Glazing firms set ever heavier panes with small crews. They need a machine that one person can walk behind, that picks a pane off a rack or trestles, carries it across a site or through a building, and holds it steady while it is fixed. The product is a walk-behind vacuum lifter for glass. It works where there is no mains supply, outdoors in rain and dust, and is charged overnight from an ordinary socket. A tipping machine or a dropped pane can kill, so the user must be warned before the load is too great, and no single fault in the vacuum system may drop the glass. EN 13155 applies.

A specialist maker sells about 150 a year through dealers, who also repair them; wearing parts must be replaceable with hand tools. It is a premium product: price matters less than reach and trust. The maker cuts, bends, machines, welds and assembles, and buys castings, mouldings, formed plastics, coatings, hydraulics and electronics from regular suppliers.

| Need | Target or limit |
|---|---|
| Payload, reach in / half out / fully out | 400 / 215 / 110 kg |
| Payload beside the machine | 200 kg |
| Height of pane's centre | 2.8 m or more |
| Upright glass ahead of the chassis | from 500 mm or less to 1,300 mm or more |
| Pane attitude | 35° leaning back to flat, face down |
| Fine sideways setting | 80 mm |
| Smallest pane, on all its cups | 800 × 800 mm |
| Lowest to highest | 15 s |
| Grip | 2 × payload |
| Chassis width | 760 mm |
| Mass | 1,000 kg |
| Travel | 4.5 km/h; 10 % ramp unladen |
| One charge | 30 panes, each carried 50 m |
| Recharge | 10 h |

**Design reasoning**

## Staying upright on a narrow chassis

The front axle is the tipping line. With reach in, the glass stands 707 mm ahead of it, so 400 kg gives 400 × 0.707 = 283 kg m. Ballast in the rear box, centred about 923 mm behind the axle, weighs 330 kg and gives 305 kg m. The whole machine should tip at about 729 kg with reach in, 364 half out and 214 fully out. These are estimates, to be tested. For 200 kg at the side, two fold-out legs each put a wheel 556 mm from the machine's middle.

The rear axle unloads as the machine tips, so a ring load cell there gives the overload signal. The steering shaft floats in its bushes so that the cell carries the whole axle load.

## Choices of layout

| Question | Chosen | Alternative at the brief's limits | Why it loses |
|---|---|---|---|
| Balance | Ballast | Front outriggers | Feet ahead of the glass stand where the wall is |
| Height and reach | Pivoted telescopic boom | Upright mast | 800 mm of forward travel still needs its own telescope |
| Extension | Two stages of 500 mm | One of 800 mm | With the same 251 mm between pads at full reach, they start 1,051 mm apart; this boom has 751 |
| Tilt | Cylinder through a four-bar | Cylinder straight to the head, same anchor | With the pane flat, its line is 4 mm past the tilt shaft's centre: it cannot pull back |

## The boom and its sliding pads

The tubes are 120 × 5, 100 × 5 and 80 × 6 mm square. The inner one is worst with 215 kg and its own stage out: 215 × 1.33 m plus about 108 kg m for nose, head and cups is 3.9 kN m. Over 37,300 mm³ that is about 105 MPa.

At the outer mouth the moment is about 4.2 kN m. Over 251 mm it puts 17 kN on the tail pads and, with the weight, 20 kN on the mouth pads. The pads are acetal, 80 mm long, at 3 to 4 MPa. They are shimmed to the measured tubes and held by acetal pegs that wear with them. A welded 4 mm collar backs the 5 mm wall at each mouth.

The first stage's cylinder lies inside the boom and is fed through its fixed rod. Its holding valve is flanged to the boom's end, so no hose holds the load. The second lies outside, low on the far side.

## Force on each axis

| Axis | Needed at worst | Available, relief shut |
|---|---|---|
| Lift, 55 mm bore, 250 bar | Boom lowest: 7.2 kN m / 0.246 m = 29 kN | 53 kN |
| Tilt, 55 mm bore, 280 bar | Boom highest, head fully forward on it: 2.4 kN m / 0.061 m = 39 kN | 42 kN |
| First stage, 40 mm bore, 200 bar | 37 kN on pads × 0.3 + 1.9 kN slope = 13 kN | 13.8 kN |
| Second stage, same | (33 kN × 0.3 + 1.8 kN) / (1 − 0.3 × 2 × (96 + 62) / 261) = 18 kN, as its pull off the tube's axis loads the pads too | 13.8 kN |
| Side shift, 40 mm bore, 65 bar | 14 kN on bushes × 0.2 = 2.8 kN | 4.5 kN |
| Drive, both wheels | 10 % ramp: 883 + 177 N rolling = 1.06 kN | 2 × 300 N m / 0.205 m = 2.9 kN peak forward; 2 × 140 N m / 0.205 m = 1.4 kN backward |

The lift rod is 30 mm. Treated as bare rod over the full 1,090 mm between pins, it buckles at 67 kN, above the 59 kN at relief. The pump's 4.8 l/min moves it at 34 mm/s.

Steering, swing to the side and rotation are by hand. Swing and rotation lock with index pins.

## Keeping hold of the glass

Four 310 mm cups seal on about 298 mm. At 60 kPa each pulls 4.2 kN, 16.7 kN together. On an upright pane with friction of 0.5 they hold 8.4 kN, 2.1 times 400 kg. Two circuits each feed a diagonal pair, with their own pump, check valve and reservoir. They are supplied ahead of the emergency isolator, so an emergency stop keeps the vacuum.

## Pieces, materials and processes

At 150 a year, plate and tube need no tooling. Only the hood earns a forming tool.

| Family | Material | Process | What it asks of the shape |
|---|---|---|---|
| Frame, mast, cheeks, nose | S355 | Laser-cut, welded, powder coated | Flat plates; pin and bush seats finished after welding |
| Boom tubes, collars | S355 | Sawn, drilled; the middle tube's two slots milled | Stock sections |
| Pins, guide rods | 42CrMo4 | Turned, hardened, ground, chromed | Plain diameters, some with spigots |
| Cylinders | S355; ductile-iron glands and pistons | Honed tube, turned parts | Two bores, 55 and 40 mm |
| Pads, pegs | Acetal | Laser-cut, turned | Flat pads, stepped pegs |
| Ballast | S235 | Flame-cut | 40 mm slabs and two blocks on tie rods |
| Tail plate, covers | S235 | Laser-cut, bent | Straight bends |
| Hood | ASA | Vacuum formed | Draft and radii |
| Cup frame | S355 beam, S235 uprights | Sawn, zinc plated | Sliding square tubes |

The transaxle, wheels, two 12 V 90 Ah batteries, power unit, valves, vacuum units, cups, bushes and seals are bought.

## Hoses and leads

Hoses leave the mast through lined windows. Those for the boom's stages loop behind the pivot; those for the nose and head pass ahead of it and roll in a tray beside the boom. The vacuum lines pass under the head and through the swing arm. Cup hoses leave by the arm's far side, because the near side comes up to the head plate when the arm is swung.

## Building and repairing it

The frame is welded first. Drive, steering and support legs follow, then ballast, before any weight goes on the boom. Cylinders are built on the bench. Power unit, batteries and electrics go in, then the boom section by section, head, arm and cups; hood and covers come last. Mouth pads are released from outside with hand tools.

## Check against the brief

| Target | Verdict |
|---|---|
| Four payloads | Missed in part: the second stage, once out, cannot draw in 215 kg. The rest to be tested, stability above all |
| Centre height | Met: 3.1 m with both stages out, so with 110 kg; 2.3 m with reach in |
| Reach | Met: 440 to 1,440 mm |
| Attitude | Met with the boom level: 43° back, 98° forward. Missed at the ends of the lift: 43 − 31 = 12° back with the boom lowest, 98 − 56 = 42° forward with it highest. Does the buyer need the whole range there? It would take a new tilt linkage |
| Sideways setting | Met: 100 mm |
| Smallest pane | Met with four cups: they close to 710 × 650 mm |
| Lift time | Missed if the pane is kept upright: the tilt needs 273 mm of stroke from the same pump, so (418 + 273) / 34 = 20 s; the boom alone takes 12.3 s. The pump must give 7 l/min, for 14 s; its motor and fuse have to be worked out. Running both stages out adds 1,000 / 64 = 16 s, or 11 s with that pump. Does the buyer count this in the 15 s? It would take 12 l/min. Larger tilt and second-stage bores would raise these flows |
| Grip; one fault | Grip to be tested: 2.1. One fault missed: one circuit alone gives 1.07 on an upright pane, not 2 |
| Width | Met: 690 mm over the tyres |
| Mass | Met: 900 kg |
| Travel, ramp | Speed met: 5 km/h. Ramp to be tested: 1.06 kN is over the rated 2 × 85 / 0.205 = 0.83 kN and draws on the drive's peak; how long the motor bears that has to be worked out |
| One charge | To be tested: 24 V × 90 Ah = 2.16 kWh stored |
| Recharge | To be tested: 90 Ah / 12 A = 7.5 h, plus the final stage |
| Overload warning, rain, dust, EN 13155 | EN 13155 missed until each vacuum circuit alone holds twice the load; the rest to be tested |
| Wearing parts changed with hand tools | Missed in part: mouth pads come out that way, but tail pads need the section drawn out. Bushes are pressed in, so each dealer gets screw pullers for their bores of 25, 30, 35 and 40 mm. Does the buyer accept drawing a section out for its tail pads? |
| Cost | Not costed |

The weak spots stay open:

- The second stage lacks the force to draw in 215 kg: 13.8 kN for 18. It needs a larger bore.
- Tilt has 7 % in hand at its far end, and the first stage 6 %, on estimated loads. A larger tilt bore and a higher first-stage relief have to be worked out.
- One vacuum circuit barely holds a full load upright, and less on wet glass. Panes over 210 kg need four more cups, two to a circuit, which come off for small panes: either circuit then holds 4 × 4.2 × 0.5 = 8.4 kN, 2.1 times 400 kg. Their holders and hoses have to be worked out. Grip, dry and wet, and the added load on the tilt and the first stage have to be tested.
- Fully laden, the machine tips at an estimated 0.19 g; a 12 N m brake would give 12 × 32 / 0.205 = 1.87 kN, or 0.15 g. The brake is set to 9 N m, or 0.11 g, which still holds the full load on a 10 % slope. The motor's 2.9 kN peak would tip the machine, so the inverter keeps each wheel to 140 N m toward the rear, also 0.11 g, in braking and in setting off backward. The brake closes only once the motor's force is off, as the two together would give 0.22 g. Stopping with the full load has to be tested.
- Ahead of the machine, the cup frame is over 1.2 m wide whichever way it is turned, so for a narrow door it has to be swung empty to the side or partly taken down. Does the buyer need to carry panes through doors under 1.25 m? That would take a narrower frame.
- Pads need new shims before they have worn 1 mm, and bending of the mouth walls is still to be measured.

## A pane can still fall

The model that follows doesn't yet have the added cups, the larger pump, stronger tilt and stage cylinders or a new tilt linkage. The added cups hold up its release, as does every other miss until it is mended or the buyer has answered.

design.py (build123d, millimetres) builds the pieces and their assembly, and ends with product, the parts list, where each made piece names the folder of its shop programs. Its other words: bodies: what moves as one, the first standing still; joins: how the copies of a body hold; joints: a tree, each at 0 in the pose drawn; stops: copies that meet at the end of a range; loops: pins that close a linkage; followers: pushed along until they touch; rolls: how it runs on the floor; springs: their two ends; cables: drawn only; order: each copy with the way it comes from, and how far; show: about six seconds of the product at work; along: threaded on before the wire is fixed; pushed: stays until it is moved on; carries: the load of its use; yearly: how many are made in a year; spec: the ratings, loads, sizes and flows of such a product; drives: what moves each axis; tools: tool points with their payload. Part 1 of 5:

FILE: design.py
"""Walk-behind glazing robot, 400 kg: two-stage telescopic boom, tilting side-shift head, four vacuum cups."""

import functools
import math
from types import SimpleNamespace

from build123d import *

# Origin on the floor under the front axle; x to the rear, z up.

# ---- Pose
LIFT = 3.5
STAGE_OUT = 490

# ---- Wheels and transaxle
WHEELBASE, WIDTH = 982, 690
FRONT_R, TYRE_W, RIM_D, TREAD_BLOCKS = 205, 90, 204, 36
TYRE_Y = (WIDTH - TYRE_W) / 2
HUB_FACE, HUB_PCD, HUB_PILOT = 300, 100, 58
REAR_R, REAR_W, REAR_IN, REAR_AXLE_D, AXLE_PLAY = 125, 80, 45, 25, 0.02
AXLE_TUBE_D, AXLE_END, HALF_SHAFT_D = 50, 270, 25
AXLE_BOLTS = [(x, FRONT_R + z) for x in (-45, 45) for z in (-18, 22)]
MOTOR_AT = (45, 330)

# ---- Frame
FRAME_Z, FLOOR_T, FLOOR_X = 170, 10, 135
FLOOR_TOP = FRAME_Z + FLOOR_T
SIDE_T, SIDE_OUT = 12, 238
SIDE_IN = SIDE_OUT - SIDE_T
BUMPER_X, BUMPER_T, BUMPER_Z0, BUMPER_Z1, FRONT_X = -225, 10, 150, 225, -267
LASH_Y, LASH_T, LASH_H = 205, 12, 64
BULKHEAD_X, BULKHEAD_T = 725, 10
BOX_X, BOX_END = BULKHEAD_X + BULKHEAD_T, 1133
BOX_Z0, BOX_KNEE, BOX_Z1, BOX_CHAMFER = 285, 588, 762, 86
BOX_HALF, BOX_LEAN = 243.2, 29.5
TAIL_T, TAIL_BEND_R, DECK_T, DECK_X = 6, 10, 8, 686
BOX_FLOOR, DECK_Z = BOX_Z0 + TAIL_T, BOX_Z1 - DECK_T
COVER_T, COVER_BEND_R, COVER_X = 2, 3, 675
SEAM_X, SEAM = BULKHEAD_X + BULKHEAD_T / 2, 1
TAB_T, TAB_W, RAIL_H = 6, 30, 40
BAND_SCREW_X, BAND_SCREW_Z = 692, (352, 496)
TAB_ROOT = 15
SLANT_SCREW, TOP_SCREW_X = (BOX_X + TAB_ROOT, 665), (777, 935, 1093)
RAIL_X, RAIL_PITCH, RAIL_Z = 894, 121, BOX_FLOOR + RAIL_H / 2 + 0.1
PIVOT = (864, 1185)
MAST_LEAN, MAST_W, MAST_IN, MAST_T, MAST_TOP_R = 14.5, 100, 40, 10, 33
MAST_OUT = MAST_IN + MAST_T
WEB_T, WEB_FROM, WEB_L = 6, 55, 350
WEB_WINDOW, WEB_WINDOW_SIZE = (100, 0), (170, 60, 16)  # the hoses leave the mast here, over a grommet strip
BOSS_D, MAST_BOSS_L = 50, 118
KEEL_X = 520
LIFT_FOOT, DRILL_WAY = (580, 344), 44  # the frame's sides are notched for the drill that cuts the foot pin's holes
SLAB_T, SLABS, SLAB_TOP, SLAB_GAP = 40, 4, 602, 5
KEEL_GAP = (880, 1030)  # between the two ballast blocks inside the mast, for the steering and the load cell's lead
TIE_RODS = [(800, 400), (1060, 510)]

# ---- Hood
HOOD_WALL, HOOD_HALF = 2.5, 242.5
HOOD_DRAFT = 1.5  # the hood's sides, and the covers that lap them, lean in for the forming tool
HOOD_RAKE, HOOD_EDGE_Z, HOOD_TAIL = 5, 247, 724
CROWN_AT, CROWN_R, CROWN_CAMBER = (990, -1145), 1928, 1500
CREASE_AT, CREASE_R, CREASE_HALF, SHOULDER_LEAN = (663, -499), 1084, 235, 30
NOSE_AT, NOSE_R = (90, 225), 320
HUMP_AT, HUMP_R, HUMP_PROUD, VALLEY_R = (4, 198), 220, 5, 4
CHANNEL_W, CHANNEL_DEPTH = 90, 10
RIDGE_R, HOOD_BLEND = 30, 14
SLOT_X, SLOT_W, SLOT_R = 535, 76, 20
HOOD_SCREW = (205, 327)

# ---- Support legs
LEG_AT, LEG_LEAN, LEG_HEEL = (400, 238), 28, 34
STOP_SLACK = 0.3  # a hand-set joint reaches its index hole so far before its stop
LEG_Y = SIDE_OUT + LEG_HEEL + STOP_SLACK
LEG_PLATE_T, LEG_PLAY, LEG_WASHER_T, LEG_SHIM_T, LEG_INDEX_R, LEG_PIVOT_D = 12, 0.2, 3, 0.8, 48, 16
NUT_KEEPER_ARM = 32
LEG_SIDE, LEG_WALL, LEG_R, LEG_ROOT, LEG_DROP, LEG_L = 35, 4, 7, 48, 50, 268  # swung out, the wheels run 4 clear of the floor
KICK, KICK_L, LEG_WHEEL_D, LEG_WHEEL_W = 39, 52, 60, 24

# ---- Steering and tiller
STEER_D, STEER_Z0, STEER_TOP = 35, 160, 812
BLOCK_D, BLOCK_Z0, BLOCK_Z1 = 60, 95, 258
BLOCK_PIN_Z, HUB_PIN_Z = 200, 798
THRUST_Z, THRUST_D, THRUST_H, CELL_H = 247, 52, 12, 18  # thrust bearing 51107, sunk in the axle block behind a V-ring
THRUST_CLEAR, V_RING_STRETCH, V_RING_LIP = 1, 0.65, 0.5  # the block centres the bearing's turning ring and clears its fixed one
CELL_PEGS, CELL_PEG_D = [(0, -24.5), (0, 24.5)], 4  # keep the load cell from turning
HOUSING_D, HOUSING_FLANGE_D, HOUSING_FLANGE_T, HOUSING_H, HOUSING_PCD = 76, 120, 8, 26, 98
STEER_BUSH_D, STEER_BUSH_L, STEER_PLAY = 39, 20, 0.08  # the shaft floats in two plain bushes, so that the axle's whole load passes through the cell
FOOT_Z, FOOT_T, FOOT_W, FOOT_L = 776, 10, 80, 165
TILLER_HUB_D, TILLER_HUB_GAP = 56, 2  # the hub runs clear of the upper housing in any welded frame
STEER_STOP_Y, STEER_STOP_D, STEER_STOP_L, DOWEL_D = 108, 16, 32, 10
TILLER_AT, TILLER_LEAN, TILLER_DOWN = (1112, 823), 20, 55
TILLER_W, TILLER_H, TILLER_WALL, TILLER_TAIL, TILLER_L = 50, 40, 3, 24, 195
LUG_IN, LUG_T, TILLER_HEAD_SCREW = 21, 8, 170
HINGE_D = 34

# ---- Boom, measured on its axis from above the pivot, all stages in
BOOM_RISE, LIFT_EYE = 95, (-305, -110)
OUTER_W, MID_W, INNER_W, TUBE_R = 120, 100, 80, 12
BOOM_WALL, INNER_WALL = 5, 6
OUTER_MOUTH, OUTER_TAIL = -705, 160
MID_MOUTH, MID_TAIL = -785, 130
NOSE_X, INNER_TIP, INNER_TAIL = -1010, -1044, 60
STAGE = 500
COLLAR_WALL, COLLAR_PLAY, COLLAR_R, OUTER_COLLAR_L, MID_COLLAR_L = 4, 1, 8, 95, 56
PAD_T, SHIM_T, PAD_L, WIDE_PAD_W, NARROW_PAD_W = 4, 0.8, 80, 92, 70  # the shim is chosen to leave 0.2 a side in the measured tubes
PEG_X, PEG_Y, PEG_D, PEG_HEAD_D, PEG_SHANK_D = 30, 17, 22, 24, 18  # two acetal pegs hold each pad and wear with it
PEG_PROUD, PEG_PLAY, PEG_PRESS, WIDE_WASHER_T = SHIM_T + PAD_T - 0.2, 0.1, 0.06, 1.6
CHEEK_T, CHEEK_TOP, CHEEK_FRONT = 8, 68, -347
CHEEK_OUT = OUTER_W / 2 + CHEEK_T
END_T, END_SCREW_H, END_THREAD = 25, 24, 18
END_SHIM_T, END_SHIM_L, FLANGE_PLAY = 1, 80, 1.5  # room for the tubes' tolerance; the end shims are chosen to fill it
KEEPER_ARM = 42
TRAY_X, TRAY_L, TRAY_Z, TRAY_W, TRAY_LIP, TRAY_T, TRAY_BEND_R = -362, 272, -88, 58, 32, 3, 3
TRIM_L, TRIM_DEPTH, TRIM_WALL, TRIM_GRIP = 46, 10, 2, 0.2  # an edge strip on each end of the tray's floor keeps the hoses off the cut edge
GUIDE_W, GUIDE_H, GUIDE_WALL, GUIDE_L = 42, 70, 3, 26
CHEEK_GUIDE, RAIL_GUIDE = (-322, 28), (-565, 8)
HOSE_BLOCK_X, HOSE_BLOCK_H, HOSE_BLOCK_SCREWS = -586, 40, (-34, -6)
HOSE_RAIL_T, HOSE_RAIL_H, HOSE_RAIL_Z, RAIL_BLOCK_T, RAIL_BLOCK_Z = 6, 28, 34, 20, (31, 45)
MID_COLLAR_OUT = MID_W / 2 + COLLAR_PLAY + COLLAR_WALL
OUTER_COLLAR_OUT = OUTER_W / 2 + COLLAR_PLAY + COLLAR_WALL
HOSE_RAIL_OUT = MID_COLLAR_OUT + RAIL_BLOCK_T + HOSE_RAIL_T

# ---- Pins and bushes (wrapped, PTFE-lined bushes to ISO 3547, which need no grease)
BUSH_PRESS = 0.06  # a wrapped bush is this much larger than its seat
PIN_D, PIN_PLAY, BUSH_D, SEAT_SINK = 30, 0.06, 34, 1
TILT_PIN_D, TILT_BUSH_D = 35, 39  # the tilt linkage's shafts stay elastic at the cylinder's relief pressure
SPIGOT_D, SPIGOT_L, SPIGOT_R, SPIGOT_SINK = 20, 9.5, 0.8, 1
CAP_D, CAP_T, PIN_THREAD, BLIND_M6 = 40, 5, 24, 12
SPACER_D, SPACER_WALL = 42, 3

# ---- Nose and tilt linkage, measured from the tilt shaft
NOSE_T, NOSE_FRONT_R, NOSE_BOTTOM, NOSE_BACK = 10, 70, -58, 220
PACKER_T, PACKER_HALF = 10, 38  # packers stand the nose plates off the tube, for the trunnion's bushes
NOSE_IN = INNER_W / 2 + PACKER_T
NOSE_OUT = NOSE_IN + NOSE_T
NOSE_EDGE, NOSE_TIE_T, NOSE_TIE = [(170, 76), (418, 140)], 8, (20, 200)  # a tie joins the plates along their lower edge
NOSE_BOSS_D, NOSE_BOSS_L = 53, 129
ROCKER_AT, TRUNNION_AT = (115, 0), (433, 188)
ROCKER_L, ROCKER_BOW, ROCKER_W, ROCKER_T, ROCKER_IN = 258, 32, 54, 12, 65
LINK_L, LINK_BOW, LINK_W, LINK_T, LINK_IN = 172, 16, 56, 15, 49.5
TRUNNION_D, TRUNNION_FLANGE_D, TRUNNION_FLANGE_T, TRUNNION_PCD, TRUNNION_SCREWS = 25, 66, 6, 50, 5
RING_D, RING_L, RING_BACK = 99, 50, 130
RING_BUSH_D, RING_BUSH_L, RING_PILOT_D, RING_SEAT_END = 28, 15, 27, 33  # each seat is bored after welding, and ends in a step just short of the barrel
DIVERTER_X, DIVERTER_SCREWS, DIVERTER_STAND = (143, 218), [(198, -30), (198, 2)], 20

# ---- Cylinders, along z from the barrel's mouth
LARGE = SimpleNamespace(bore=55, od=65, rod=30, thread=58)
SMALL = SimpleNamespace(bore=40, od=50, rod=25, thread=44)
GLAND_IN, GLAND_HEAD, GLAND_THREAD, RELIEF, FINE = 44, 10, 15, 3, 1.5
GLAND_NOSE, NOSE_GAP, GALLERY_L, GALLERY_GAP = 15, 2.5, 10, 1.5  # oil passes round the gland's nose and through it
PISTON_L, CAP_IN, CAP_L, BLIND_CAP_L, BORE_PLAY, GUIDED_PLAY, LEAD_IN = 38, 5, 28, 12, 0.1, 0.4, (0.6, 2)
PISTON_THREAD, STUD_D, STUD_NUT, ROD_HOLE = 20, 16, 22, 16.5
NECK_CORD, NECK_DEPTH = 2.4, 1.75  # the relief behind a piston's thread holds an O-ring
CORD, GROOVE_W, GROOVE_DEPTH, GLAND_SEAL = 3, 4, 2.45, -23  # the gland's static O-ring, groove to ISO 3601-2
PISTON_SEAL = SimpleNamespace(depth=5.5, width=4.2, at=-21.1, squeeze=0.7)  # housing to ISO 7425-1
ROD_SEAL = SimpleNamespace(depth=4, width=6.3, at=-9, squeeze=0.5)  # housing to ISO 5597
WIPER = SimpleNamespace(depth=4, width=5, at=3, lip=2.75)  # housing to ISO 6195 A
GUIDE_RING = SimpleNamespace(depth=2.5, width=9.7, gland=-21.7, piston=(-35, -12.7), play=0.16)  # housings to ISO 10766
SPANNER_D, SPANNER_DEPTH, TOMMY_D, TOMMY_BACK = 4, 4, 6, 7  # holes for pin spanners, and for a bar that holds the rod against its nut
PORT_D, PORT_THREAD, PORT_BORE, OIL_WAY, GLAND_PORT, CAP_PORT = 12, 12, 6, 12, -37, -15  # ports M12 x 1.5 to DIN 3852, for 8L fittings
PORT_BOSS_D, PORT_BOSS_L, SPOT_D, SPOT_DEPTH, ELBOW_RISE, ELBOW_REACH = 20, 18, 20.5, 1.5, 16, 26
FOOT_PIN, FOOT_CAP_L = 45, 72
EYE_WALL, EYE_SEAT, LIFT_EYE_L, TILT_EYE_L = 10.5, 6, 118, 98
LIFT_STROKE, TILT_STROKE, SHIFT = 418, 386, 100
LIFT_SHOW, TILT_SHOW, SMALL_SHOW = 91, 37.5, 15
STAGE_RAM_Y, STAGE_RAM_Z, STAGE_RAM_X = 96, -62, -890
FLANGE_T, FLANGE_BOLT, BRACKET_T, ROD_LUG_T = 12, 38, 15, 20
ROD_WASHER_D, ROD_WASHER_T, ROD_SLEEVE_D, ROD_SLOT, ROD_FLOAT = 44, 6, 22, 30, 0.3  # the second stage's rod end floats in its lug, and does not follow the boom's sag
INNER_FLANGE_BACK, INNER_FLANGE_T, FLANGE_PEG_D, FLANGE_PEG_IN = 20, 25, 16, 12
FLANGE_PEG_HEAD_D, FLANGE_SLOT_W, FLANGE_SLOT_H, FLANGE_SLOT_R = 22, 17, 26, 4  # the pegs' flats slide in upright slots: the first stage's barrel follows its rod, and only the pads carry the boom
VALVE_PAD_L, VALVE_PAD_W, VALVE_PAD_T, VALVE_PITCH, VALVE_H = 70, 16, 10, 44, 26
VALVE_AT = {0: (-395, 0), 1: (-300, 0), 3: (-345, -90), 4: (-70, 90)}  # along and round each barrel that has ports
# The first stage is fed through its fixed rod, from a holding valve flanged to the boom's end: a tube leads to the cap's side, the space round it to the rod's side
ROD_BORE, ROD_SEAT, CROSS_WAY, CROSS_WAY_AT, FEED_D, FEED_BUSH_L, SOLDER_PLAY = 12, 3, 5, 6, 8, 12, 0.1
END_GALLERY_D, END_GALLERY, FEED_SEAT, SIDE_WAY_AT, SIDE_WAY_LEAN, SIDE_WAY_L = 18, 10, 16, 15, 24, 21.5

# ---- Head, measured from the tilt shaft with the cups upright
HEAD_IN, HEAD_T = 155, 10
HEAD_FRONT, HEAD_BACK, HEAD_BOTTOM, HEAD_TOP, HEAD_EAR = -135, -62, -33, 378, 30
GUIDE_RODS, LINK_SHAFT = [(-100, 43), (-100, 343)], (-90, 192)
CARRIAGE_IN, CARRIAGE_T, CARRIAGE_FRONT, CARRIAGE_BACK, CARRIAGE_BOSS_R = 50, 15, -140, -110, 28
CARRIAGE_WEB_T, CARRIAGE_WEB = 10, (100, 320)
SHIFT_RAM = (-172, 43)
SWING_X, CENTRE_Z = -185, 200
SWING_LUG_T, SWING_PLAY, SWING_INDEX_R, SWING_STOPS = 12, 1.8, 100, (0, 45, 90)
ARM_H, ARM_T, ARM_HALF, ARM_WEB_T, ARM_L, ARM_FRONT_T = 110, 10, CARRIAGE_FRONT - SWING_X - STOP_SLACK, 6, 225, 12
ARM_WEB_IN, ARM_WINDOW, ARM_WINDOW_SIZE = 34, (-150, -26), (66, 28, 12)
SPINDLE_D, SPINDLE_BUSH_D, SPINDLE_BOSS_D, SPINDLE_BOSS_L, THRUST_T = 40, 44, 60, 80, 1.5
SPINDLE_HEAD_D, SPINDLE_BEVEL, SPINDLE_FILLET = 90, 3, 0.9  # the spindle's head fills the disc, and is welded in a vee from both sides
DISC_D, DISC_T, DISC_INDEX_R, DISC_HOLES = 215, 12, 76, 8
STOP_R, STOP_D, STOP_L, STOP_SLOT, STOP_EAR = 94, 20, 13, 12, 20  # a peg that floats in the disc stops the frame at half a turn each way, for the hoses' sake
LIGHT_LOCK = SimpleNamespace(thread=20, pitch=1.5, flats=22, pin=12, hole=12.5, stroke=12)
SWING_LOCK = SimpleNamespace(thread=24, pitch=2, flats=27, pin=16, hole=16.5, stroke=16)
LOCK_THREAD = 12

# ---- Cup frame, measured from the disc's back
BEAM_W, BEAM_L, SLEEVE_W, SLEEVE_WALL, UPRIGHT_WALL = 50, 1254, 60, 4, 3
SLEEVE_PLAY = SLEEVE_W / 2 - SLEEVE_WALL - BEAM_W / 2
BEAM_SLEEVE_L, HOLDER_L, UPRIGHT_L = 80, 130, 592
CUP_Y, CUP_Z, HOLDER_LEVER = 575, 545, 45
DOG_D, DOG_L, DOG_HOLE, DOG_PITCH, LEVER_BACK, LEVER_OFF = 7, 4, 7.3, 75, 1260, 3600  # each clamp lever's point enters one of a row of holes
SIGHT_OFF, SIGHT_D, MARK_D, END_STOP = 26, 9, 4, 7  # a mark shows in the sleeve's sight hole at each of them, and a screw at each tube's end keeps the sleeve on
CARRIER_W, CARRIER_H, CARRIER_T = 124, 100, 8
CUP_STUDS = [(u, v) for u in (-35, 35) for v in (-47, 47)]
CUP_D, CUP_DEPTH, CUP_TRAVEL, CUP_NIPPLE = 310, 42, 6, 100
CUP_SPRING_D, CUP_SPRING_WIRE, CUP_SPRING_L, CUP_SPRING_FREE = 17, 1.8, 22, 27

# ---- Supply, hydraulics, vacuum and electrics
BATTERY, BATTERY_X, TERMINAL_Y = (168, 306, 210), (254, 426), 122
SHELF_T, SHELF_Z = 6, FLOOR_TOP + 210
SHELF_ROD_L = 250
SHELF_STUD_D, SHELF_STUD_L = 5, 18  # flush-head studs point up from the shelf, so that no tip faces a battery
SHELF_RODS = [(x, y) for x in BATTERY_X for y in (-168, 168)]
POWER_UNIT_AT, VALVE_BANK_AT, UNIT_BOLT = (620, -143), (620, 143), 55
VACUUM_Y, PUMP_X, VACUUM_VALVE_X, RESERVOIR_X = 45, 238, 344, 445
PUMP_FEET, VACUUM_VALVE_FEET, RESERVOIR_FEET = 56, 32, 50
INVERTER_AT, CHARGER_AT, CONTACTOR_AT, BOARD_AT, EARTH_AT = (1025, 666), (1025, 666), (808, 650), (848, 658), (1060, 738)
FUSE_AT, INLET_AT, INLET_D = (340, -135), (160, 640), 28
INVERTER_FEET, CONTACTOR_FEET, FUSE_FEET, FOOT_FLANGE = 82, 34, 26, 3
VACUUM_UNITS = ((PUMP_X, PUMP_FEET), (VACUUM_VALVE_X, VACUUM_VALVE_FEET), (RESERVOIR_X, RESERVOIR_FEET))
SHELF_STUDS = [*((x + u * feet, hand * VACUUM_Y) for x, feet in VACUUM_UNITS for u in (-1, 1) for hand in (-1, 1)), *((FUSE_AT[0] + u * FUSE_FEET, FUSE_AT[1]) for u in (-1, 1))]
BOARD_W, BOARD_H, BOARD_T, BOARD_R, BOARD_EDGE, STANDOFF_L = 160, 100, 1.6, 3, 5, 10
BOARD_HOLES = [(x * (BOARD_W / 2 - BOARD_EDGE), y * (BOARD_H / 2 - BOARD_EDGE)) for x in (-1, 0, 1) for y in (-1, 1)]
BOARD_PLUGS = {"PUMP_A": (-68, 35), "VACUUM_A": (-53, 35), "VALVES": (-26, 35), "SUPPLY": (8, 35), "DIVERTER": (27, 35), "CONTACTOR": (40, 35), "VACUUM_B": (54, 35), "PUMP_B": (68, 35),
               "LAMP": (-62, -35), "DRIVES": (-20, -35), "LOAD_CELL": (20, -35), "PENDANT": (52, -35)}
PLUG_CABLE = {"PUMP_A": 6, "VACUUM_A": 6, "VALVES": 9, "SUPPLY": 6, "DIVERTER": 6, "CONTACTOR": 5, "VACUUM_B": 6, "PUMP_B": 6, "LAMP": 5, "DRIVES": 5, "LOAD_CELL": 5, "PENDANT": 7}
CASE_W, CASE_H, CASE_WALL, CASE_R, LID_POST_L, ENTRY_SIZE, ENTRY_ROWS = 168, 108, 2, 5, 30, (146, 14, 4), (-35, 35)  # the board's sealed case
BOARD_TOP = CASE_WALL + STANDOFF_L + BOARD_T
CASE_TOP = BOARD_TOP + LID_POST_L
KEY_AT, CHARGE_GAUGE_AT = (846, -95), (708, -92)
ISOLATOR_AT, LAMP_AT, GAUGE_AT, DECK_GLAND_AT = (900, -85), (708, 92), (790, 92), (868, 92)
CABLE_WINDOW, BULKHEAD_WINDOW, HOSE_WINDOW, CELL_LEAD = (860, 732), (125, 665), (686, 420), (WHEELBASE - 85, 0)
MAST_WINDOW_SIZE, BULKHEAD_WINDOW_SIZE = (70, 32, 14), (80, 90, 20)
LAMP_D, GAUGE_D, DECK_GLAND_D, GROMMET_D = 22, 40, 25, 14
POCKET_AT, POCKET_LEAN, POCKET_W, POCKET_H, POCKET_WALL, POCKET_L = (768, 862), 26, 56, 50, 2, 45

PITCH = {3: 0.5, 4: 0.7, 5: 0.8, 6: 1, 8: 1.25, 10: 1.5, 12: 1.75, 16: 2, 20: 2.5}
UP = (Align.CENTER, Align.CENTER, Align.MIN)
CUT = Mode.SUBTRACT


# ---------------------------------------------------------------- geometry that follows from the sizes
def sin(angle):
    return math.sin(math.radians(angle))


def cos(angle):
    return math.cos(math.radians(angle))


def tan(angle):
    return math.tan(math.radians(angle))


def polar(radius, angle, centre=(0, 0)):
    return centre[0] + radius * cos(angle), centre[1] + radius * sin(angle)


def bearing_to(start, end):
    return math.degrees(math.atan2(end[1] - start[1], end[0] - start[0]))


def turned_by(point, angle):
    return polar(math.hypot(*point), bearing_to((0, 0), point) + angle)


def meet(first, a, second, b, hand):
    """The point that is a from the first and b from the second, left (1) or right (-1) of the line between them."""
    span = math.dist(first, second)
    return polar(a, bearing_to(first, second) + hand * math.degrees(math.acos((a * a + span * span - b * b) / (2 * a * span))), first)


def box_half(z):
    """Half the rear box's width, inside its covers."""
    return BOX_HALF - (min(z, BOX_KNEE) - BOX_Z0) * tan(HOOD_DRAFT) - max(z - BOX_KNEE, 0) * tan(BOX_LEAN)


def mast_point(down, back):
    return polar(back, -MAST_LEAN, polar(down, -90 - MAST_LEAN, PIVOT))


def barrel_length(stroke):
    return GLAND_IN + stroke + PISTON_L + CAP_IN


def rod_length(stroke, show):
    return GLAND_IN + stroke + GLAND_HEAD + show


LIFT_RISE, TILT_RISE = (bush / 2 + EYE_WALL - EYE_SEAT for bush in (BUSH_D, TILT_BUSH_D))
DECK_HALF = box_half(BOX_Z1) - 0.2
TOP_SCREW_Z = DECK_Z + ((box_half(DECK_Z) - DECK_HALF) * sin(BOX_LEAN) - TAB_ROOT) * cos(BOX_LEAN)
STOP_FLOAT = math.degrees(math.asin((STOP_EAR + STOP_D / 2 + STOP_SLACK) / STOP_R))
LIFT_ARM = (LIFT_EYE[0], LIFT_EYE[1] + BOOM_RISE)
LIFT_TOP = tuple(p + q for p, q in zip(PIVOT, turned_by(LIFT_ARM, -LIFT)))
LIFT_SHUT = FOOT_PIN + barrel_length(LIFT_STROKE) + GLAND_HEAD + LIFT_SHOW + LIFT_RISE
LIFT_OUT = math.dist(LIFT_FOOT, LIFT_TOP) - LIFT_SHUT
LINK_PIN = turned_by(LINK_SHAFT, LIFT)
KNEE = meet(ROCKER_AT, ROCKER_L, LINK_PIN, LINK_L, -1)
TILT_SHUT = RING_BACK + GLAND_HEAD + TILT_SHOW + TILT_RISE
TILT_OUT = math.dist(TRUNNION_AT, KNEE) - TILT_SHUT


def lift_stroke(angle):
    return math.dist(LIFT_FOOT, [p + q for p, q in zip(PIVOT, turned_by(LIFT_ARM, -LIFT - angle))]) - LIFT_SHUT - LIFT_OUT


def tilt_stroke(angle):
    return math.dist(TRUNNION_AT, meet(ROCKER_AT, ROCKER_L, turned_by(LINK_PIN, -angle), LINK_L, -1)) - TILT_SHUT - TILT_OUT


# ---------------------------------------------------------------- places
NEAR, FAR, REAR, FRONT, DOWN = Rot(90, 0, 0), Rot(-90, 0, 0), Rot(0, 90, 0), Rot(0, -90, 0), Rot(180, 0, 0)
ACROSS = Plane.YZ.location
FACES = [Rot(90 * k, 0, 0) for k in range(4)]  # top, near, bottom and far side of a tube along x


def xz(point, y=0):
    return Pos(point[0], y, point[1])


def pair(inside, thickness):
    """A side plate on the near and on the far side."""
    return [Pos(0, -inside, 0) * NEAR, Pos(0, inside + thickness, 0) * NEAR]


def both(point, y):
    """Facing outward on the near and on the far side."""
    return [xz(point, -y) * NEAR, xz(point, y) * FAR]


def aimed(start, end):
    """At start, with z toward end."""
    return xz(start) * Rot(0, 90 - bearing_to(start, end), 0)


def wall(x, z, hand, out=0):
    """On the inside of the rear box's near (-1) or far (1) cover, facing outward."""
    return Pos(x, hand * box_half(z), z) * Rot(-hand * (90 - (BOX_LEAN if z > BOX_KNEE else HOOD_DRAFT)), 0, 0) * Pos(0, 0, out)


def port_place(ram, z):
    return Pos(-ram.od / 2, 0, z) * FRONT


def rod_place(barrel, stroke, out):
    return barrel * Pos(0, 0, out - stroke - GLAND_IN)


HOOD = Pos(0, 0, HOOD_EDGE_Z) * Rot(0, -HOOD_RAKE, 0)
MAST_WEBS = [xz(mast_point(WEB_FROM, back)) * Rot(0, 90 + MAST_LEAN, 0) for back in (5 - MAST_W / 2, MAST_W / 2 - 5 - WEB_T)]
LEGS = [xz(LEG_AT, hand * LEG_Y) * Rot(0, -LEG_LEAN, 0) for hand in (-1, 1)]
LEG_TUBE = Pos(LEG_ROOT, 0, -LEG_PLAY - LEG_PLATE_T) * Rot(0, LEG_DROP, 0)
LEG_KICK = LEG_TUBE * Pos(LEG_L, 0, 0) * Rot(0, -KICK, 0)
TRUNNION_HOLES = [polar(TRUNNION_PCD / 2, 90 + 360 * k / TRUNNION_SCREWS) for k in range(TRUNNION_SCREWS)]
STEER = Pos(WHEELBASE, 0, 0)
HOUSINGS = [STEER * Pos(0, 0, BOX_Z0 - HOUSING_FLANGE_T), STEER * Pos(0, 0, BOX_Z1 + HOUSING_FLANGE_T) * DOWN]
HOUSING_SCREWS = [polar(HOUSING_PCD / 2, 45 + 90 * k) for k in range(4)]
STEER_STOPS = [(WHEELBASE - FOOT_W / 2 - STEER_STOP_D / 2 - 0.02, y) for y in (-STEER_STOP_Y, STEER_STOP_Y)]
TILLER = xz(TILLER_AT) * Rot(0, TILLER_LEAN, 0)
TILLER_STOP = TILLER_W / 2 + DOWEL_D / 2 + 0.02
TILLER_STOPS = [turned_by((-TILLER_STOP, 30), -TILLER_LEAN), turned_by((TILLER_STOP, 24), -TILLER_LEAN - TILLER_DOWN)]
POCKET = xz(POCKET_AT, MAST_OUT + POCKET_H / 2) * Rot(0, -POCKET_LEAN, 0)
OUTER = xz(PIVOT) * Rot(0, LIFT, 0) * Pos(0, 0, BOOM_RISE)
MID = OUTER * Pos(-STAGE_OUT, 0, 0)
INNER = MID * Pos(-STAGE_OUT, 0, 0)
NOSE = INNER * Pos(NOSE_X, 0, 0)
HEAD = NOSE * Rot(0, -LIFT, 0)
ROCKER = NOSE * xz(ROCKER_AT) * Rot(0, -bearing_to(ROCKER_AT, KNEE), 0)
LINK = NOSE * xz(KNEE) * Rot(0, -bearing_to(KNEE, LINK_PIN), 0)
ARM = HEAD * Pos(SWING_X, 0, CENTRE_Z)
ARM_BOSS = ARM * Pos(-ARM_L - ARM_FRONT_T - 0.5, 0, 0)
DISC = ARM_BOSS * Pos(-THRUST_T, 0, 0)
BEAM = DISC * Pos(-DISC_T - BEAM_W / 2, 0, 0)
UPRIGHTS = [BEAM * Pos(SLEEVE_PLAY, y, 0) for y in (-CUP_Y, CUP_Y)]
POSTS = [upright * turn for upright in UPRIGHTS for turn in (Rot(0, 0, 0), DOWN)]  # near top, near bottom, far top, far bottom
HOLDERS = [post * Pos(SLEEVE_PLAY, 0, CUP_Z) for post in POSTS]
CARRIERS = [holder * Pos(-SLEEVE_W / 2, 0, 0) * REAR for holder in HOLDERS]
CUPS = [carrier * Pos(0, 0, -CARRIER_T - CUP_SPRING_L) for carrier in CARRIERS]
CLAMPS = [*(holder * Pos(SLEEVE_W / 2, 0, -HOLDER_LEVER) * REAR for holder in HOLDERS), *(upright * Pos(SLEEVE_W / 2, 0, 0) * REAR for upright in UPRIGHTS)]
LEVER_TURNS = (0, -75, 0, 40, 70, 75)

# Each barrel has its ports toward its own -x.
LIFT_BARREL = aimed(LIFT_FOOT, LIFT_TOP) * Pos(0, 0, FOOT_PIN + barrel_length(LIFT_STROKE))
TILT_BARREL = NOSE * aimed(TRUNNION_AT, KNEE) * Rot(0, 0, 180) * Pos(0, 0, RING_BACK)
FIRST_BARREL = MID * Pos(OUTER_TAIL - END_T - SMALL_SHOW - GLAND_HEAD, 0, 0) * REAR
SECOND_BARREL = MID * Pos(STAGE_RAM_X, STAGE_RAM_Y, STAGE_RAM_Z) * FRONT
SHIFT_BARREL = HEAD * xz(SHIFT_RAM, HEAD_IN - SMALL_SHOW - SHIFT / 2 - GLAND_HEAD) * FAR * Rot(0, 0, -90)
LARGE_BARRELS, SMALL_BARRELS = [LIFT_BARREL, TILT_BARREL], [FIRST_BARREL, SECOND_BARREL, SHIFT_BARREL]
BARRELS = LARGE_BARRELS + SMALL_BARRELS
FAMILIES = [LARGE, LARGE, SMALL, SMALL, SMALL]
STROKES = [LIFT_STROKE, TILT_STROKE, STAGE, STAGE, SHIFT]
RODS = [rod_place(*ram) for ram in zip(BARRELS, STROKES, (LIFT_OUT, TILT_OUT, STAGE_OUT, STAGE_OUT, SHIFT / 2))]
TAILS = [barrel * Pos(0, 0, -barrel_length(stroke)) for barrel, stroke in zip(BARRELS, STROKES)]
EYES = [rod * Pos(0, 0, rod_length(stroke, show) + rise) * NEAR for rod, stroke, show, rise in zip(RODS, STROKES, (LIFT_SHOW, TILT_SHOW), (LIFT_RISE, TILT_RISE))]
PORTS = [end * port_place(FAMILIES[n], z) * Rot(0, 0, turn) * Pos(0, 0, -SPOT_DEPTH) for n in VALVE_AT for end, z, turn in ((TAILS[n], CAP_PORT, 0), (BARRELS[n], GLAND_PORT, 180))]
ELBOWS = [PORTS[0], *(place * Pos(0, 0, PORT_BOSS_L) for place in PORTS[1:])]  # the lift cylinder's foot has no boss
VALVE_PADS = [BARRELS[n] * Rot(0, 0, turn) * port_place(FAMILIES[n], z) for n, (z, turn) in VALVE_AT.items()]
BOOM_END = OUTER * Pos(OUTER_TAIL - END_T, 0, 0) * ACROSS
INNER_FLANGE_X = OUTER_TAIL - END_T - SMALL_SHOW - GLAND_HEAD - INNER_FLANGE_BACK - INNER_FLANGE_T
ROD_LUG_X = STAGE_RAM_X - GLAND_HEAD - SMALL_SHOW - ROD_WASHER_T - ROD_FLOAT - ROD_LUG_T - NOSE_X
ROD_SLEEVE_L = ROD_LUG_T + 2 * ROD_FLOAT
ROD_GRIP = ROD_SLEEVE_L + 2 * ROD_WASHER_T
PLUNGERS = [*(leg * Pos(0, hand * LEG_INDEX_R, -LEG_PLAY - LEG_PLATE_T) * DOWN for leg, hand in zip(LEGS, (-1, 1))), ARM * Pos(-ARM_L, 0, DISC_INDEX_R) * REAR]
SWING_PLUNGER = ARM * Pos(-SWING_INDEX_R, 0, ARM_H / 2 + SWING_PLAY + SWING_LUG_T)
STOP_PEG = DISC * Pos(0, 0, -STOP_R) * REAR


# ---------------------------------------------------------------- features that many pieces use
def holes(points, diameter):
    with Locations(*points):
        Circle(diameter / 2, mode=CUT)


def patch(x0, x1, y0, y1, radius=0, mode=Mode.ADD):
    with Locations(((x0 + x1) / 2, (y0 + y1) / 2)):
        RectangleRounded(x1 - x0, y1 - y0, radius, mode=mode) if radius else Rectangle(x1 - x0, y1 - y0, mode=mode)


def contour(*corners, mode=Mode.ADD):
    """A polygon of corners (x, y) or (x, y, radius)."""
    face = Face(Wire.make_polygon([corner[:2] for corner in corners]))
    for x, y, radius in (corner for corner in corners if len(corner) == 3):
        face = face.fillet_2d(radius, [face.vertices().sort_by_distance((x, y, 0))[0]])
    add(face, mode=mode)


def barrel_of(diameter, z0, z1, mode=Mode.ADD):
    with Locations((0, 0, z0)):
        Cylinder(diameter / 2, z1 - z0, align=UP, mode=mode)


def block(x0, x1, y0, y1, z0, z1, mode=Mode.ADD):
    with Locations((x0, y0, z0)):
        Box(x1 - x0, y1 - y0, z1 - z0, align=Align.MIN, mode=mode)


def drilled(places, diameter, depth, point=False):
    """Holes that go down from each place; a blind one ends in the drill's point."""
    with Locations(*places):
        barrel_of(diameter, -depth, 0, CUT)
        if point:
            with Locations(Pos(0, 0, -depth) * DOWN):
                Cone(diameter / 2, 0, diameter / 2 / tan(59), align=UP, mode=CUT)


def tapped(places, size, depth):
    """Blind tapped holes, drilled three pitches deeper."""
    drilled(places, size, depth)
    drilled(places, size - PITCH[size], depth + 3 * PITCH[size], point=True)


def countersunk(places, diameter, mouth):
    """Sinks holes of that diameter at 90 degrees to that mouth."""
    with Locations(*(place * DOWN for place in places)):
        Cone(mouth / 2, diameter / 2, (mouth - diameter) / 2, align=UP, mode=CUT)


def mouths(points, thickness):
    """Both ends of holes through a plate."""
    return [place for at in points for place in (Pos(*at, thickness), Pos(*at, 0) * DOWN)]


def lead_in(points, diameter, thickness):
    """Chamfers both ends of a plate's seats for bushes or pins."""
    countersunk(mouths(points, thickness), diameter, diameter + 2 * SEAT_SINK)


def groove(inside, outside, start, width):
    spun((inside / 2, start), (outside / 2, start), (outside / 2, start + width), (inside / 2, start + width), mode=CUT)


def rims(part, diameter, *heights):
    """The circular edges of that diameter at those heights."""
    return [e for e in part.edges().filter_by(GeomType.CIRCLE) if abs(2 * e.radius - diameter) < 0.01 and any(abs(e.arc_center.Z - z) < 0.01 for z in heights)]


def square_tube(width, height, wall_t, radius, start, end, plane=Plane.YZ):
    with BuildSketch(plane.offset(start)) as section:
        RectangleRounded(width, height, radius)
        RectangleRounded(width - 2 * wall_t, height - 2 * wall_t, radius - wall_t, mode=CUT)
    extrude(section.sketch, amount=end - start)


def folded(plane, points, thickness, radius, start, end):
    """Sheet bent along a middle line of points, with that inside radius."""
    with BuildSketch(plane.offset(start)) as section:
        with BuildLine():
            FilletPolyline(*points, radius=radius + thickness / 2)
        trace(line_width=thickness)
    extrude(section.sketch, amount=end - start, dir=plane.z_dir)


def spun(*corners, mode=Mode.ADD):
    """A half section of corners (r, z) or (r, z, radius), revolved about z."""
    with BuildSketch(Plane.XZ) as section:
        contour(*corners)
    revolve(section.sketch, axis=Axis.Z, mode=mode)


def hexagon(flats, z0, z1, mode=Mode.ADD):
    with BuildSketch(Plane.XY.offset(z0)) as section:
        RegularPolygon(flats / 2, 6, major_radius=False)
    extrude(section.sketch, amount=z1 - z0, mode=mode)


# ---------------------------------------------------------------- frame
def make_frame_side():
    x0, top = BUMPER_X + BUMPER_T, lambda x: HOOD_EDGE_Z + x * tan(HOOD_RAKE) + 74
    with BuildPart() as side:
        with BuildSketch():
            contour((x0, FRAME_Z), (BULKHEAD_X, FRAME_Z), (BULKHEAD_X, top(260) - 8), (260, top(260) - 8, 20), (240, top(240), 20), (-110, top(-110), 30), (x0, BUMPER_Z1 - 10))
            holes([(0, FRONT_R)], AXLE_TUBE_D + 2)
            patch(-AXLE_TUBE_D / 2 - 1, AXLE_TUBE_D / 2 + 1, FRAME_Z, FRONT_R, mode=CUT)
            holes(AXLE_BOLTS, 11)
            holes([HOOD_SCREW], 6)
            holes([LIFT_FOOT], DRILL_WAY)
        extrude(amount=SIDE_T)
    return side.part


def make_floor():
    with BuildPart() as floor:
        with BuildSketch():
            patch(FLOOR_X, BULKHEAD_X, -SIDE_IN, SIDE_IN)
            holes(SHELF_RODS, 9)
            holes([(x + u, y) for x, y in (POWER_UNIT_AT, VALVE_BANK_AT) for u in (-UNIT_BOLT, UNIT_BOLT)], 11)
            holes([(LIFT_FOOT[0], 0)], 30)  # drain
        extrude(amount=FLOOR_T)
    return floor.part


def make_bumper():
    with BuildPart() as bumper:
        with BuildSketch():
            patch(-SIDE_OUT, SIDE_OUT, BUMPER_Z0, BUMPER_Z1, 6)
        extrude(amount=BUMPER_T)
    return bumper.part


def make_lashing_eye():
    reach = BUMPER_X - FRONT_X
    with BuildPart() as eye:
        with BuildSketch():
            contour((0, -LASH_H / 2), (0, LASH_H / 2), (-reach, LASH_H / 2, 12), (-reach, -LASH_H / 2, 12))
            patch(12 - reach, -9, 12 - LASH_H / 2, LASH_H / 2 - 12, 5, CUT)
        extrude(amount=LASH_T)
    return eye.part


def make_mast_plate():
    """One plate takes the boom's pivot, the lift cylinder's foot and the ballast."""
    back, slope = BOX_END - TAIL_T, BOX_CHAMFER - TAIL_T * (1 - tan(22.5))
    heel = mast_point((mast_point(0, MAST_W / 2)[1] - DECK_Z) / cos(MAST_LEAN), MAST_W / 2)
    shoulders = [mast_point(15, u * MAST_W / 2) for u in (1, -1)]
    reach = math.sqrt(math.dist(PIVOT, shoulders[0]) ** 2 - MAST_TOP_R**2)
    crown = [meet(PIVOT, MAST_TOP_R, shoulder, reach, hand) for shoulder, hand in zip(shoulders, (1, -1))]
    with BuildPart() as plate:
        with BuildSketch():
            contour((KEEL_X, FLOOR_TOP), (BOX_X, FLOOR_TOP), (BOX_X, BOX_FLOOR), (back - slope, BOX_FLOOR, 16), (back, BOX_FLOOR + slope, 16), (back, DECK_Z), heel,
                    (*shoulders[0], 20), *crown, (*shoulders[1], 20), (*mast_point(770, -MAST_W / 2), 60), (KEEL_X, LIFT_FOOT[1] + 45, 30))
            with Locations(PIVOT):
                Circle(MAST_TOP_R)
            holes([PIVOT], BOSS_D + 0.4)
            holes([LIFT_FOOT], PIN_D)
            holes(TIE_RODS, 17.5)
            with Locations(CABLE_WINDOW, HOSE_WINDOW):
                RectangleRounded(*MAST_WINDOW_SIZE, mode=CUT)
            holes([EARTH_AT, *((x + u * feet, z) for (x, z), feet in ((INVERTER_AT, INVERTER_FEET), (CONTACTOR_AT, CONTACTOR_FEET)) for u in (-1, 1))], 5)
            holes([(BOARD_AT[0] + u, BOARD_AT[1] + v) for u, v in BOARD_HOLES], 3)
        extrude(amount=MAST_T)
        lead_in([LIFT_FOOT], PIN_D, MAST_T)
    return plate.part


def make_mast_web():
    with BuildPart() as web:
        with BuildSketch():
            patch(0, WEB_L, -MAST_IN, MAST_IN)
            with Locations(WEB_WINDOW):
                RectangleRounded(*WEB_WINDOW_SIZE, mode=CUT)
        extrude(amount=WEB_T)
    return web.part


def boss(outside, bore, length):
    with BuildPart() as tube:
        barrel_of(outside, -length / 2, length / 2)
        barrel_of(bore, -length / 2, length / 2, CUT)
        chamfer(tube.edges().filter_by(GeomType.CIRCLE), 0.5)
    return tube.part


def make_mast_boss():
    return boss(BOSS_D, BUSH_D, MAST_BOSS_L)


def make_bulkhead():
    with BuildPart() as bulkhead:
        with BuildSketch():
            contour((MAST_OUT, FRAME_Z), (SIDE_OUT, FRAME_Z), (SIDE_OUT, BOX_Z0), (BOX_HALF, BOX_Z0), (box_half(BOX_KNEE), BOX_KNEE, 6), (box_half(DECK_Z), DECK_Z), (MAST_OUT, DECK_Z))
            with Locations(BULKHEAD_WINDOW):
                RectangleRounded(*BULKHEAD_WINDOW_SIZE, mode=CUT)
        extrude(amount=BULKHEAD_T)
    return bulkhead.part


def tail_line():
    x, z, slope = BOX_END - TAIL_T / 2, BOX_Z0 + TAIL_T / 2, BOX_CHAMFER - TAIL_T / 2 * (1 - tan(22.5))
    return [(BOX_X, z), (x - slope, z), (x, z + slope), (x, DECK_Z)]


def make_tail():
    """Floor, chamfer and back of the rear box in one bent plate."""
    with BuildPart() as tail:
        folded(Plane.XZ, tail_line(), TAIL_T, TAIL_BEND_R, -BOX_HALF, BOX_HALF)
        with BuildSketch(Plane.YZ.offset(BOX_X)):
            contour((BOX_HALF, BOX_Z0), (box_half(BOX_KNEE), BOX_KNEE, 6), (box_half(DECK_Z), DECK_Z), (-box_half(DECK_Z), DECK_Z), (-box_half(BOX_KNEE), BOX_KNEE, 6), (-BOX_HALF, BOX_Z0))
        extrude(amount=BOX_END - BOX_X, mode=Mode.INTERSECT)
        with BuildSketch(Plane.XY.offset(BOX_Z0)):
            with Locations((WHEELBASE, 0)):
                Circle(HOUSING_D / 2 + 0.2)
                with Locations(*HOUSING_SCREWS):
                    Circle(3)
            with Locations(CELL_LEAD):
                Circle(GROMMET_D / 2)
        extrude(amount=TAIL_T, mode=CUT)
        with BuildSketch(Plane.YZ.offset(BOX_END - TAIL_T)):
            with Locations((-95, 690), (95, 690)):
                with GridLocations(0, 18, 1, 4):
                    SlotOverall(60, 8)  # vents
            with Locations(INLET_AT):
                Circle(INLET_D / 2 + 0.25)
        extrude(amount=TAIL_T, mode=CUT)
    return tail.part


def make_deck():
    notch = mast_point((mast_point(0, MAST_W / 2)[1] - BOX_Z1) / cos(MAST_LEAN), MAST_W / 2)[0] + 0.5
    with BuildPart() as deck:
        with BuildSketch():
            patch(DECK_X, BOX_END, -DECK_HALF, DECK_HALF, 3)
            patch(DECK_X, notch, -MAST_OUT - 0.3, MAST_OUT + 0.3, mode=CUT)
            holes([(WHEELBASE, 0)], HOUSING_D + 0.4)
            holes([(WHEELBASE + u, v) for u, v in HOUSING_SCREWS], 6)
            holes(STEER_STOPS, STEER_STOP_D + 0.3)
            holes([ISOLATOR_AT, LAMP_AT, KEY_AT, CHARGE_GAUGE_AT], LAMP_D + 0.5)
            holes([DECK_GLAND_AT], DECK_GLAND_D)
            holes([(GAUGE_AT[0], hand * GAUGE_AT[1]) for hand in (-1, 1)], GAUGE_D + 0.6)
        extrude(amount=DECK_T)
    return deck.part


def tab(root):
    with BuildPart() as lug:
        with BuildSketch():
            contour((root, -TAB_W / 2), (root, TAB_W / 2), (-14, TAB_W / 2, 6), (-14, -TAB_W / 2, 6))
            holes([(0, 0)], 6)
        extrude(amount=TAB_T)
    return lug.part


def make_hood_tab():
    return tab(BULKHEAD_X - BAND_SCREW_X)


def make_cover_tab():
    return tab(TAB_ROOT)


def make_cover_rail():
    with BuildPart() as rail:
        with BuildSketch():
            Rectangle(2 * RAIL_PITCH + 40, RAIL_H)
            holes([(k * RAIL_PITCH, 0) for k in (-1, 0, 1)], 6)
        extrude(amount=TAB_T)
    return rail.part


def cover_screws(hand, out):
    """The band's two, then the cover's."""
    return [wall(x, z, hand, out) for x, z in (*((BAND_SCREW_X, z) for z in BAND_SCREW_Z), SLANT_SCREW, *((RAIL_X + k * RAIL_PITCH, RAIL_Z) for k in (-1, 0, 1)), *((x, TOP_SCREW_Z) for x in TOP_SCREW_X))]


COVER_LINE = [(-box_half(z) - COVER_T / 2 * cos(lean) / cos(bend), z + COVER_T / 2 * sin(lean) / cos(bend))
              for z, lean, bend in ((BOX_Z0, HOOD_DRAFT, 0), (BOX_KNEE, (BOX_LEAN + HOOD_DRAFT) / 2, (BOX_LEAN - HOOD_DRAFT) / 2), (BOX_Z1, BOX_LEAN, 0))]


def make_near_cover():
    with BuildPart() as cover:
        folded(Plane.YZ, COVER_LINE, COVER_T, COVER_BEND_R, SEAM_X + SEAM / 2, BOX_END)
        with BuildSketch(Plane.XZ):
            contour((BOX_END - BOX_CHAMFER - 5, BOX_Z0 - 5), (BOX_END + 5, BOX_Z0 - 5), (BOX_END + 5, BOX_Z0 + BOX_CHAMFER + 5))
        extrude(amount=WIDTH / 2, mode=CUT)
        drilled(cover_screws(-1, COVER_T)[2:], 7, COVER_T)
    return cover.part


def make_far_cover():
    with BuildPart() as cover:
        add(mirror(make_near_cover(), Plane.XZ, mode=Mode.PRIVATE))
    return cover.part


def make_near_band():
    """Laps the hood's rear edge."""
    with BuildPart() as band:
        folded(Plane.YZ, COVER_LINE, COVER_T, COVER_BEND_R, COVER_X, SEAM_X - SEAM / 2)
        drilled(cover_screws(-1, COVER_T)[:2], 7, COVER_T)
    return band.part


def make_far_band():
    with BuildPart() as band:
        add(mirror(make_near_band(), Plane.XZ, mode=Mode.PRIVATE))
    return band.part

@functools.cache
def hood_form(inset):
    """The hood as a solid, so far inside its outer skin, and a little longer than it is trimmed."""
    def spoke(centre):
        return Plane((centre[0], 0, centre[1]), x_dir=(0, 1, 0), z_dir=(cos(10), 0, -sin(10)))

    def drafted(outside):
        half = outside - inset / cos(HOOD_DRAFT)
        with BuildSketch(Plane(HOOD * Plane.YZ.offset(-400).location)) as section:
            contour(*((hand * (half - z * tan(HOOD_DRAFT)), z) for hand, z in ((-1, -15), (1, -15), (1, 700), (-1, 700))))
        extrude(section.sketch, amount=400 + HOOD_TAIL + 10, mode=Mode.INTERSECT)

    blend = HOOD_BLEND - inset
    with BuildPart() as hump:  # the arches behind the wheels
        with Locations(xz(HUMP_AT) * NEAR * Rot(0, 0, -90)):
            Cylinder(HUMP_R - inset, 600)
        drafted(HOOD_HALF + HUMP_PROUD)
        fillet([e for e in hump.edges() if e.geom_type == GeomType.ELLIPSE], blend)
    with BuildPart() as form:
        with BuildSketch(spoke(CREASE_AT)):  # shoulders
            flank = [(CREASE_HALF - inset / cos(SHOULDER_LEAN) - rise * tan(SHOULDER_LEAN), CREASE_R + rise) for rise in (-40, 250)]
            contour((flank[0][0], 500), *flank, *((-y, r) for y, r in flank[::-1]), (-flank[0][0], 500))
        revolve(axis=Axis((CREASE_AT[0], 0, CREASE_AT[1]), (0, -1, 0)), revolution_arc=80)
        with BuildSketch(spoke(CROWN_AT)) as crown:  # cambered top with its channel
            with Locations((0, CROWN_R - CROWN_CAMBER)):
                Circle(CROWN_CAMBER - inset)
            patch(-300, 300, CROWN_R - 900, CROWN_R + 100, mode=Mode.INTERSECT)
            floor, half = CROWN_R - CHANNEL_DEPTH - inset, CHANNEL_W / 2 + inset * tan(20)
            contour((-half, floor), (half, floor), (half + 40 / tan(40), floor + 40), (-half - 40 / tan(40), floor + 40), mode=CUT)
            fillet([v for v in crown.vertices() if abs(v.X) < CHANNEL_W and v.Y > floor + 1], blend)
            fillet([v for v in crown.vertices() if abs(v.X) < CHANNEL_W and abs(v.Y - floor) < 0.01], HOOD_BLEND + inset)
        revolve(axis=Axis((CROWN_AT[0], 0, CROWN_AT[1]), (0, -1, 0)), revolution_arc=70, mode=Mode.INTERSECT)
        drafted(HOOD_HALF)
        with BuildSketch(Plane.XZ):  # nose
            with Locations(NOSE_AT):
                Circle(NOSE_R - inset)
            patch(NOSE_AT[0] - 200, 900, 0, 900)
        extrude(amount=300, both=True, mode=Mode.INTERSECT)
        fillet([e for e in form.edges() if 100 < abs(e.center().Y) < 200 and (e @ 1 - e @ 0).length > 700], RIDGE_R - inset)
        fillet([e for e in form.edges() if abs(e.center().Y) > 225 and (e @ 1 - e @ 0).length > 500 and e.geom_type != GeomType.LINE], RIDGE_R - inset)
        nose = next(f for f in form.faces().filter_by(GeomType.CYLINDER) if abs(f.radius - NOSE_R + inset) < 0.01)
        fillet([e for e in nose.edges() if (HOOD.inverse() * Pos(e.center())).position.Z > -10], blend)
        add(hump.part)
        valley = [e for e in form.edges(Select.NEW) if (HOOD.inverse() * Pos(e.center())).position.Z > -14]
        fillet(valley, VALLEY_R + inset)
    return HOOD.inverse() * form.part


def hood_holes():
    """In the hood's own frame, facing outward."""
    places = [*both(HOOD_SCREW, HOOD_HALF), *(place for hand in (-1, 1) for place in cover_screws(hand, 1)[:2])]
    return [HOOD.inverse() * place for place in places]


def make_hood():
    with BuildPart() as hood:
        add(hood_form(0))
        add(hood_form(HOOD_WALL), mode=CUT)
        block(-400, HOOD_TAIL, -300, 300, 0, 700, Mode.INTERSECT)
        with BuildSketch(Plane.XY.offset(350)):
            patch(SLOT_X, HOOD_TAIL + 50, -SLOT_W / 2, SLOT_W / 2, SLOT_R)
        extrude(amount=200, mode=CUT)
        drilled(hood_holes(), 7, 8)
    return hood.part


SLAB_FRONT, SLAB_BACK = BOX_X + SLAB_GAP, BOX_END - TAIL_T - SLAB_GAP


def ballast(x0, x1, thickness):
    heel = [(x1 - BOX_CHAMFER, BOX_FLOOR, 3), (x1, BOX_FLOOR + BOX_CHAMFER, 20)] if x1 == SLAB_BACK else [(x1, BOX_FLOOR, 15)]
    with BuildPart() as slab:
        with BuildSketch():
            contour((x0, BOX_FLOOR, 15 if x0 == SLAB_FRONT else 3), *heel, (x1, SLAB_TOP, 15), (x0, SLAB_TOP, 15))
            holes([at for at in TIE_RODS if x0 < at[0] < x1], 18)
        extrude(amount=thickness)
    return slab.part


def make_ballast_slab():
    return ballast(SLAB_FRONT, SLAB_BACK, SLAB_T)


def make_front_ballast_block():
    """The two blocks also space the mast plates, so that the tie rods clamp solid steel."""
    return ballast(SLAB_FRONT, KEEL_GAP[0], 2 * MAST_IN)


def make_rear_ballast_block():
    return ballast(KEEL_GAP[1], SLAB_BACK, 2 * MAST_IN)


def make_battery_shelf():
    with BuildPart() as shelf:
        with BuildSketch():
            patch(BATTERY_X[0] - BATTERY[0] / 2, BATTERY_X[1] + BATTERY[0] / 2 - 5, -184, 184, 12)
            with Locations(*((x, hand * TERMINAL_Y) for x in BATTERY_X for hand in (-1, 1))):
                RectangleRounded(70, 48, 10, mode=CUT)
            holes(SHELF_RODS, 9)
            holes(SHELF_STUDS, SHELF_STUD_D)
        extrude(amount=SHELF_T)
    return shelf.part


def make_pendant_pocket():
    with BuildPart() as pocket:
        square_tube(POCKET_W, POCKET_H, POCKET_WALL, 4, 0, POCKET_L, Plane.XY)
    return pocket.part


# ---------------------------------------------------------------- support legs
def make_leg_shelf():
    inside = LEG_Y - SIDE_OUT
    with BuildPart() as shelf:
        with BuildSketch():
            contour((-112, inside), (-112, 8, 8), (-40, -LEG_INDEX_R - 18, 20), (30, -LEG_INDEX_R - 18, 20), (62, -20, 15), (62, inside))
            holes([(0, 0)], 12)
            holes([(0, -LEG_INDEX_R), (-LEG_INDEX_R, 0)], LIGHT_LOCK.hole)
            holes([(-NUT_KEEPER_ARM, 0)], 6)
        extrude(amount=LEG_PLATE_T)
    return shelf.part


def make_leg_root():
    """Its two straight heels meet the frame's side, stowed and swung out; the round between them runs clear."""
    with BuildPart() as root:
        with BuildSketch():
            contour((-LEG_HEEL, LEG_HEEL, LEG_HEEL + 8), (-LEG_HEEL, -LEG_INDEX_R - 20, 12), (20, -LEG_INDEX_R - 20, 15), (82, -25, 10), (82, LEG_HEEL, 8))
            holes([(0, 0)], LEG_PIVOT_D + 0.25)  # loose, so that the shelf takes the leg's moment and the screw only pulls
            holes([(0, -LEG_INDEX_R)], LIGHT_LOCK.thread)
        extrude(amount=LEG_PLATE_T)
    return root.part


def make_leg_tube():
    with BuildPart() as tube:
        square_tube(LEG_SIDE, LEG_SIDE, LEG_WALL, LEG_R, -LEG_SIDE, LEG_L + LEG_SIDE)
        split(bisect_by=Plane((0, 0, 0), z_dir=(sin(LEG_DROP), 0, -cos(LEG_DROP))))
        split(bisect_by=Plane((LEG_L, 0, 0), z_dir=(-cos(KICK / 2), 0, -sin(KICK / 2))))
    return tube.part


def make_leg_stub():
    with BuildPart() as stub:
        block(-LEG_SIDE, KICK_L, -LEG_SIDE / 2, LEG_SIDE / 2, -LEG_SIDE / 2, LEG_SIDE / 2)
        split(bisect_by=Plane((0, 0, 0), z_dir=(cos(KICK / 2), 0, -sin(KICK / 2))))
        tapped([Pos(KICK_L, 0, 0) * REAR], 12, 21)
    return stub.part


# ---------------------------------------------------------------- steering and tiller
CELL_PEG_HOLES = [Pos(*at, 0) * DOWN for at in CELL_PEGS]


def make_steering_housing():
    with BuildPart() as housing:
        barrel_of(HOUSING_FLANGE_D, 0, HOUSING_FLANGE_T)
        barrel_of(HOUSING_D, 0, HOUSING_H)
        barrel_of(STEER_D + 1, 0, HOUSING_H, CUT)
        barrel_of(STEER_BUSH_D, HOUSING_H - STEER_BUSH_L, HOUSING_H, CUT)
        chamfer(rims(housing, STEER_BUSH_D, HOUSING_H) + rims(housing, HOUSING_D, HOUSING_H) + rims(housing, HOUSING_FLANGE_D, 0), 0.8)
        drilled([(*at, HOUSING_FLANGE_T) for at in HOUSING_SCREWS], 6.6, HOUSING_FLANGE_T)
        drilled(CELL_PEG_HOLES, CELL_PEG_D + 0.1, CELL_PEG_D + 1, point=True)
    return housing.part


def cross_way(span, z):
    return Pos(0, -span / 2, z) * NEAR


def cross_hole(z, diameter, span):
    drilled([cross_way(span, z)], diameter, span)


def make_steering_shaft():
    with BuildPart() as shaft:
        barrel_of(STEER_D - STEER_PLAY, STEER_Z0, STEER_TOP)
        chamfer(shaft.edges().filter_by(GeomType.CIRCLE), 1)
        for z in (BLOCK_PIN_Z, HUB_PIN_Z):
            cross_hole(z, DOWEL_D, STEER_D)
    return shaft.part


def make_steering_stop():
    with BuildPart() as stop:
        barrel_of(STEER_STOP_D, 0, STEER_STOP_L)
    return stop.part


AXLE_SCREW = Pos(-BLOCK_D / 2, 0, REAR_R) * FRONT
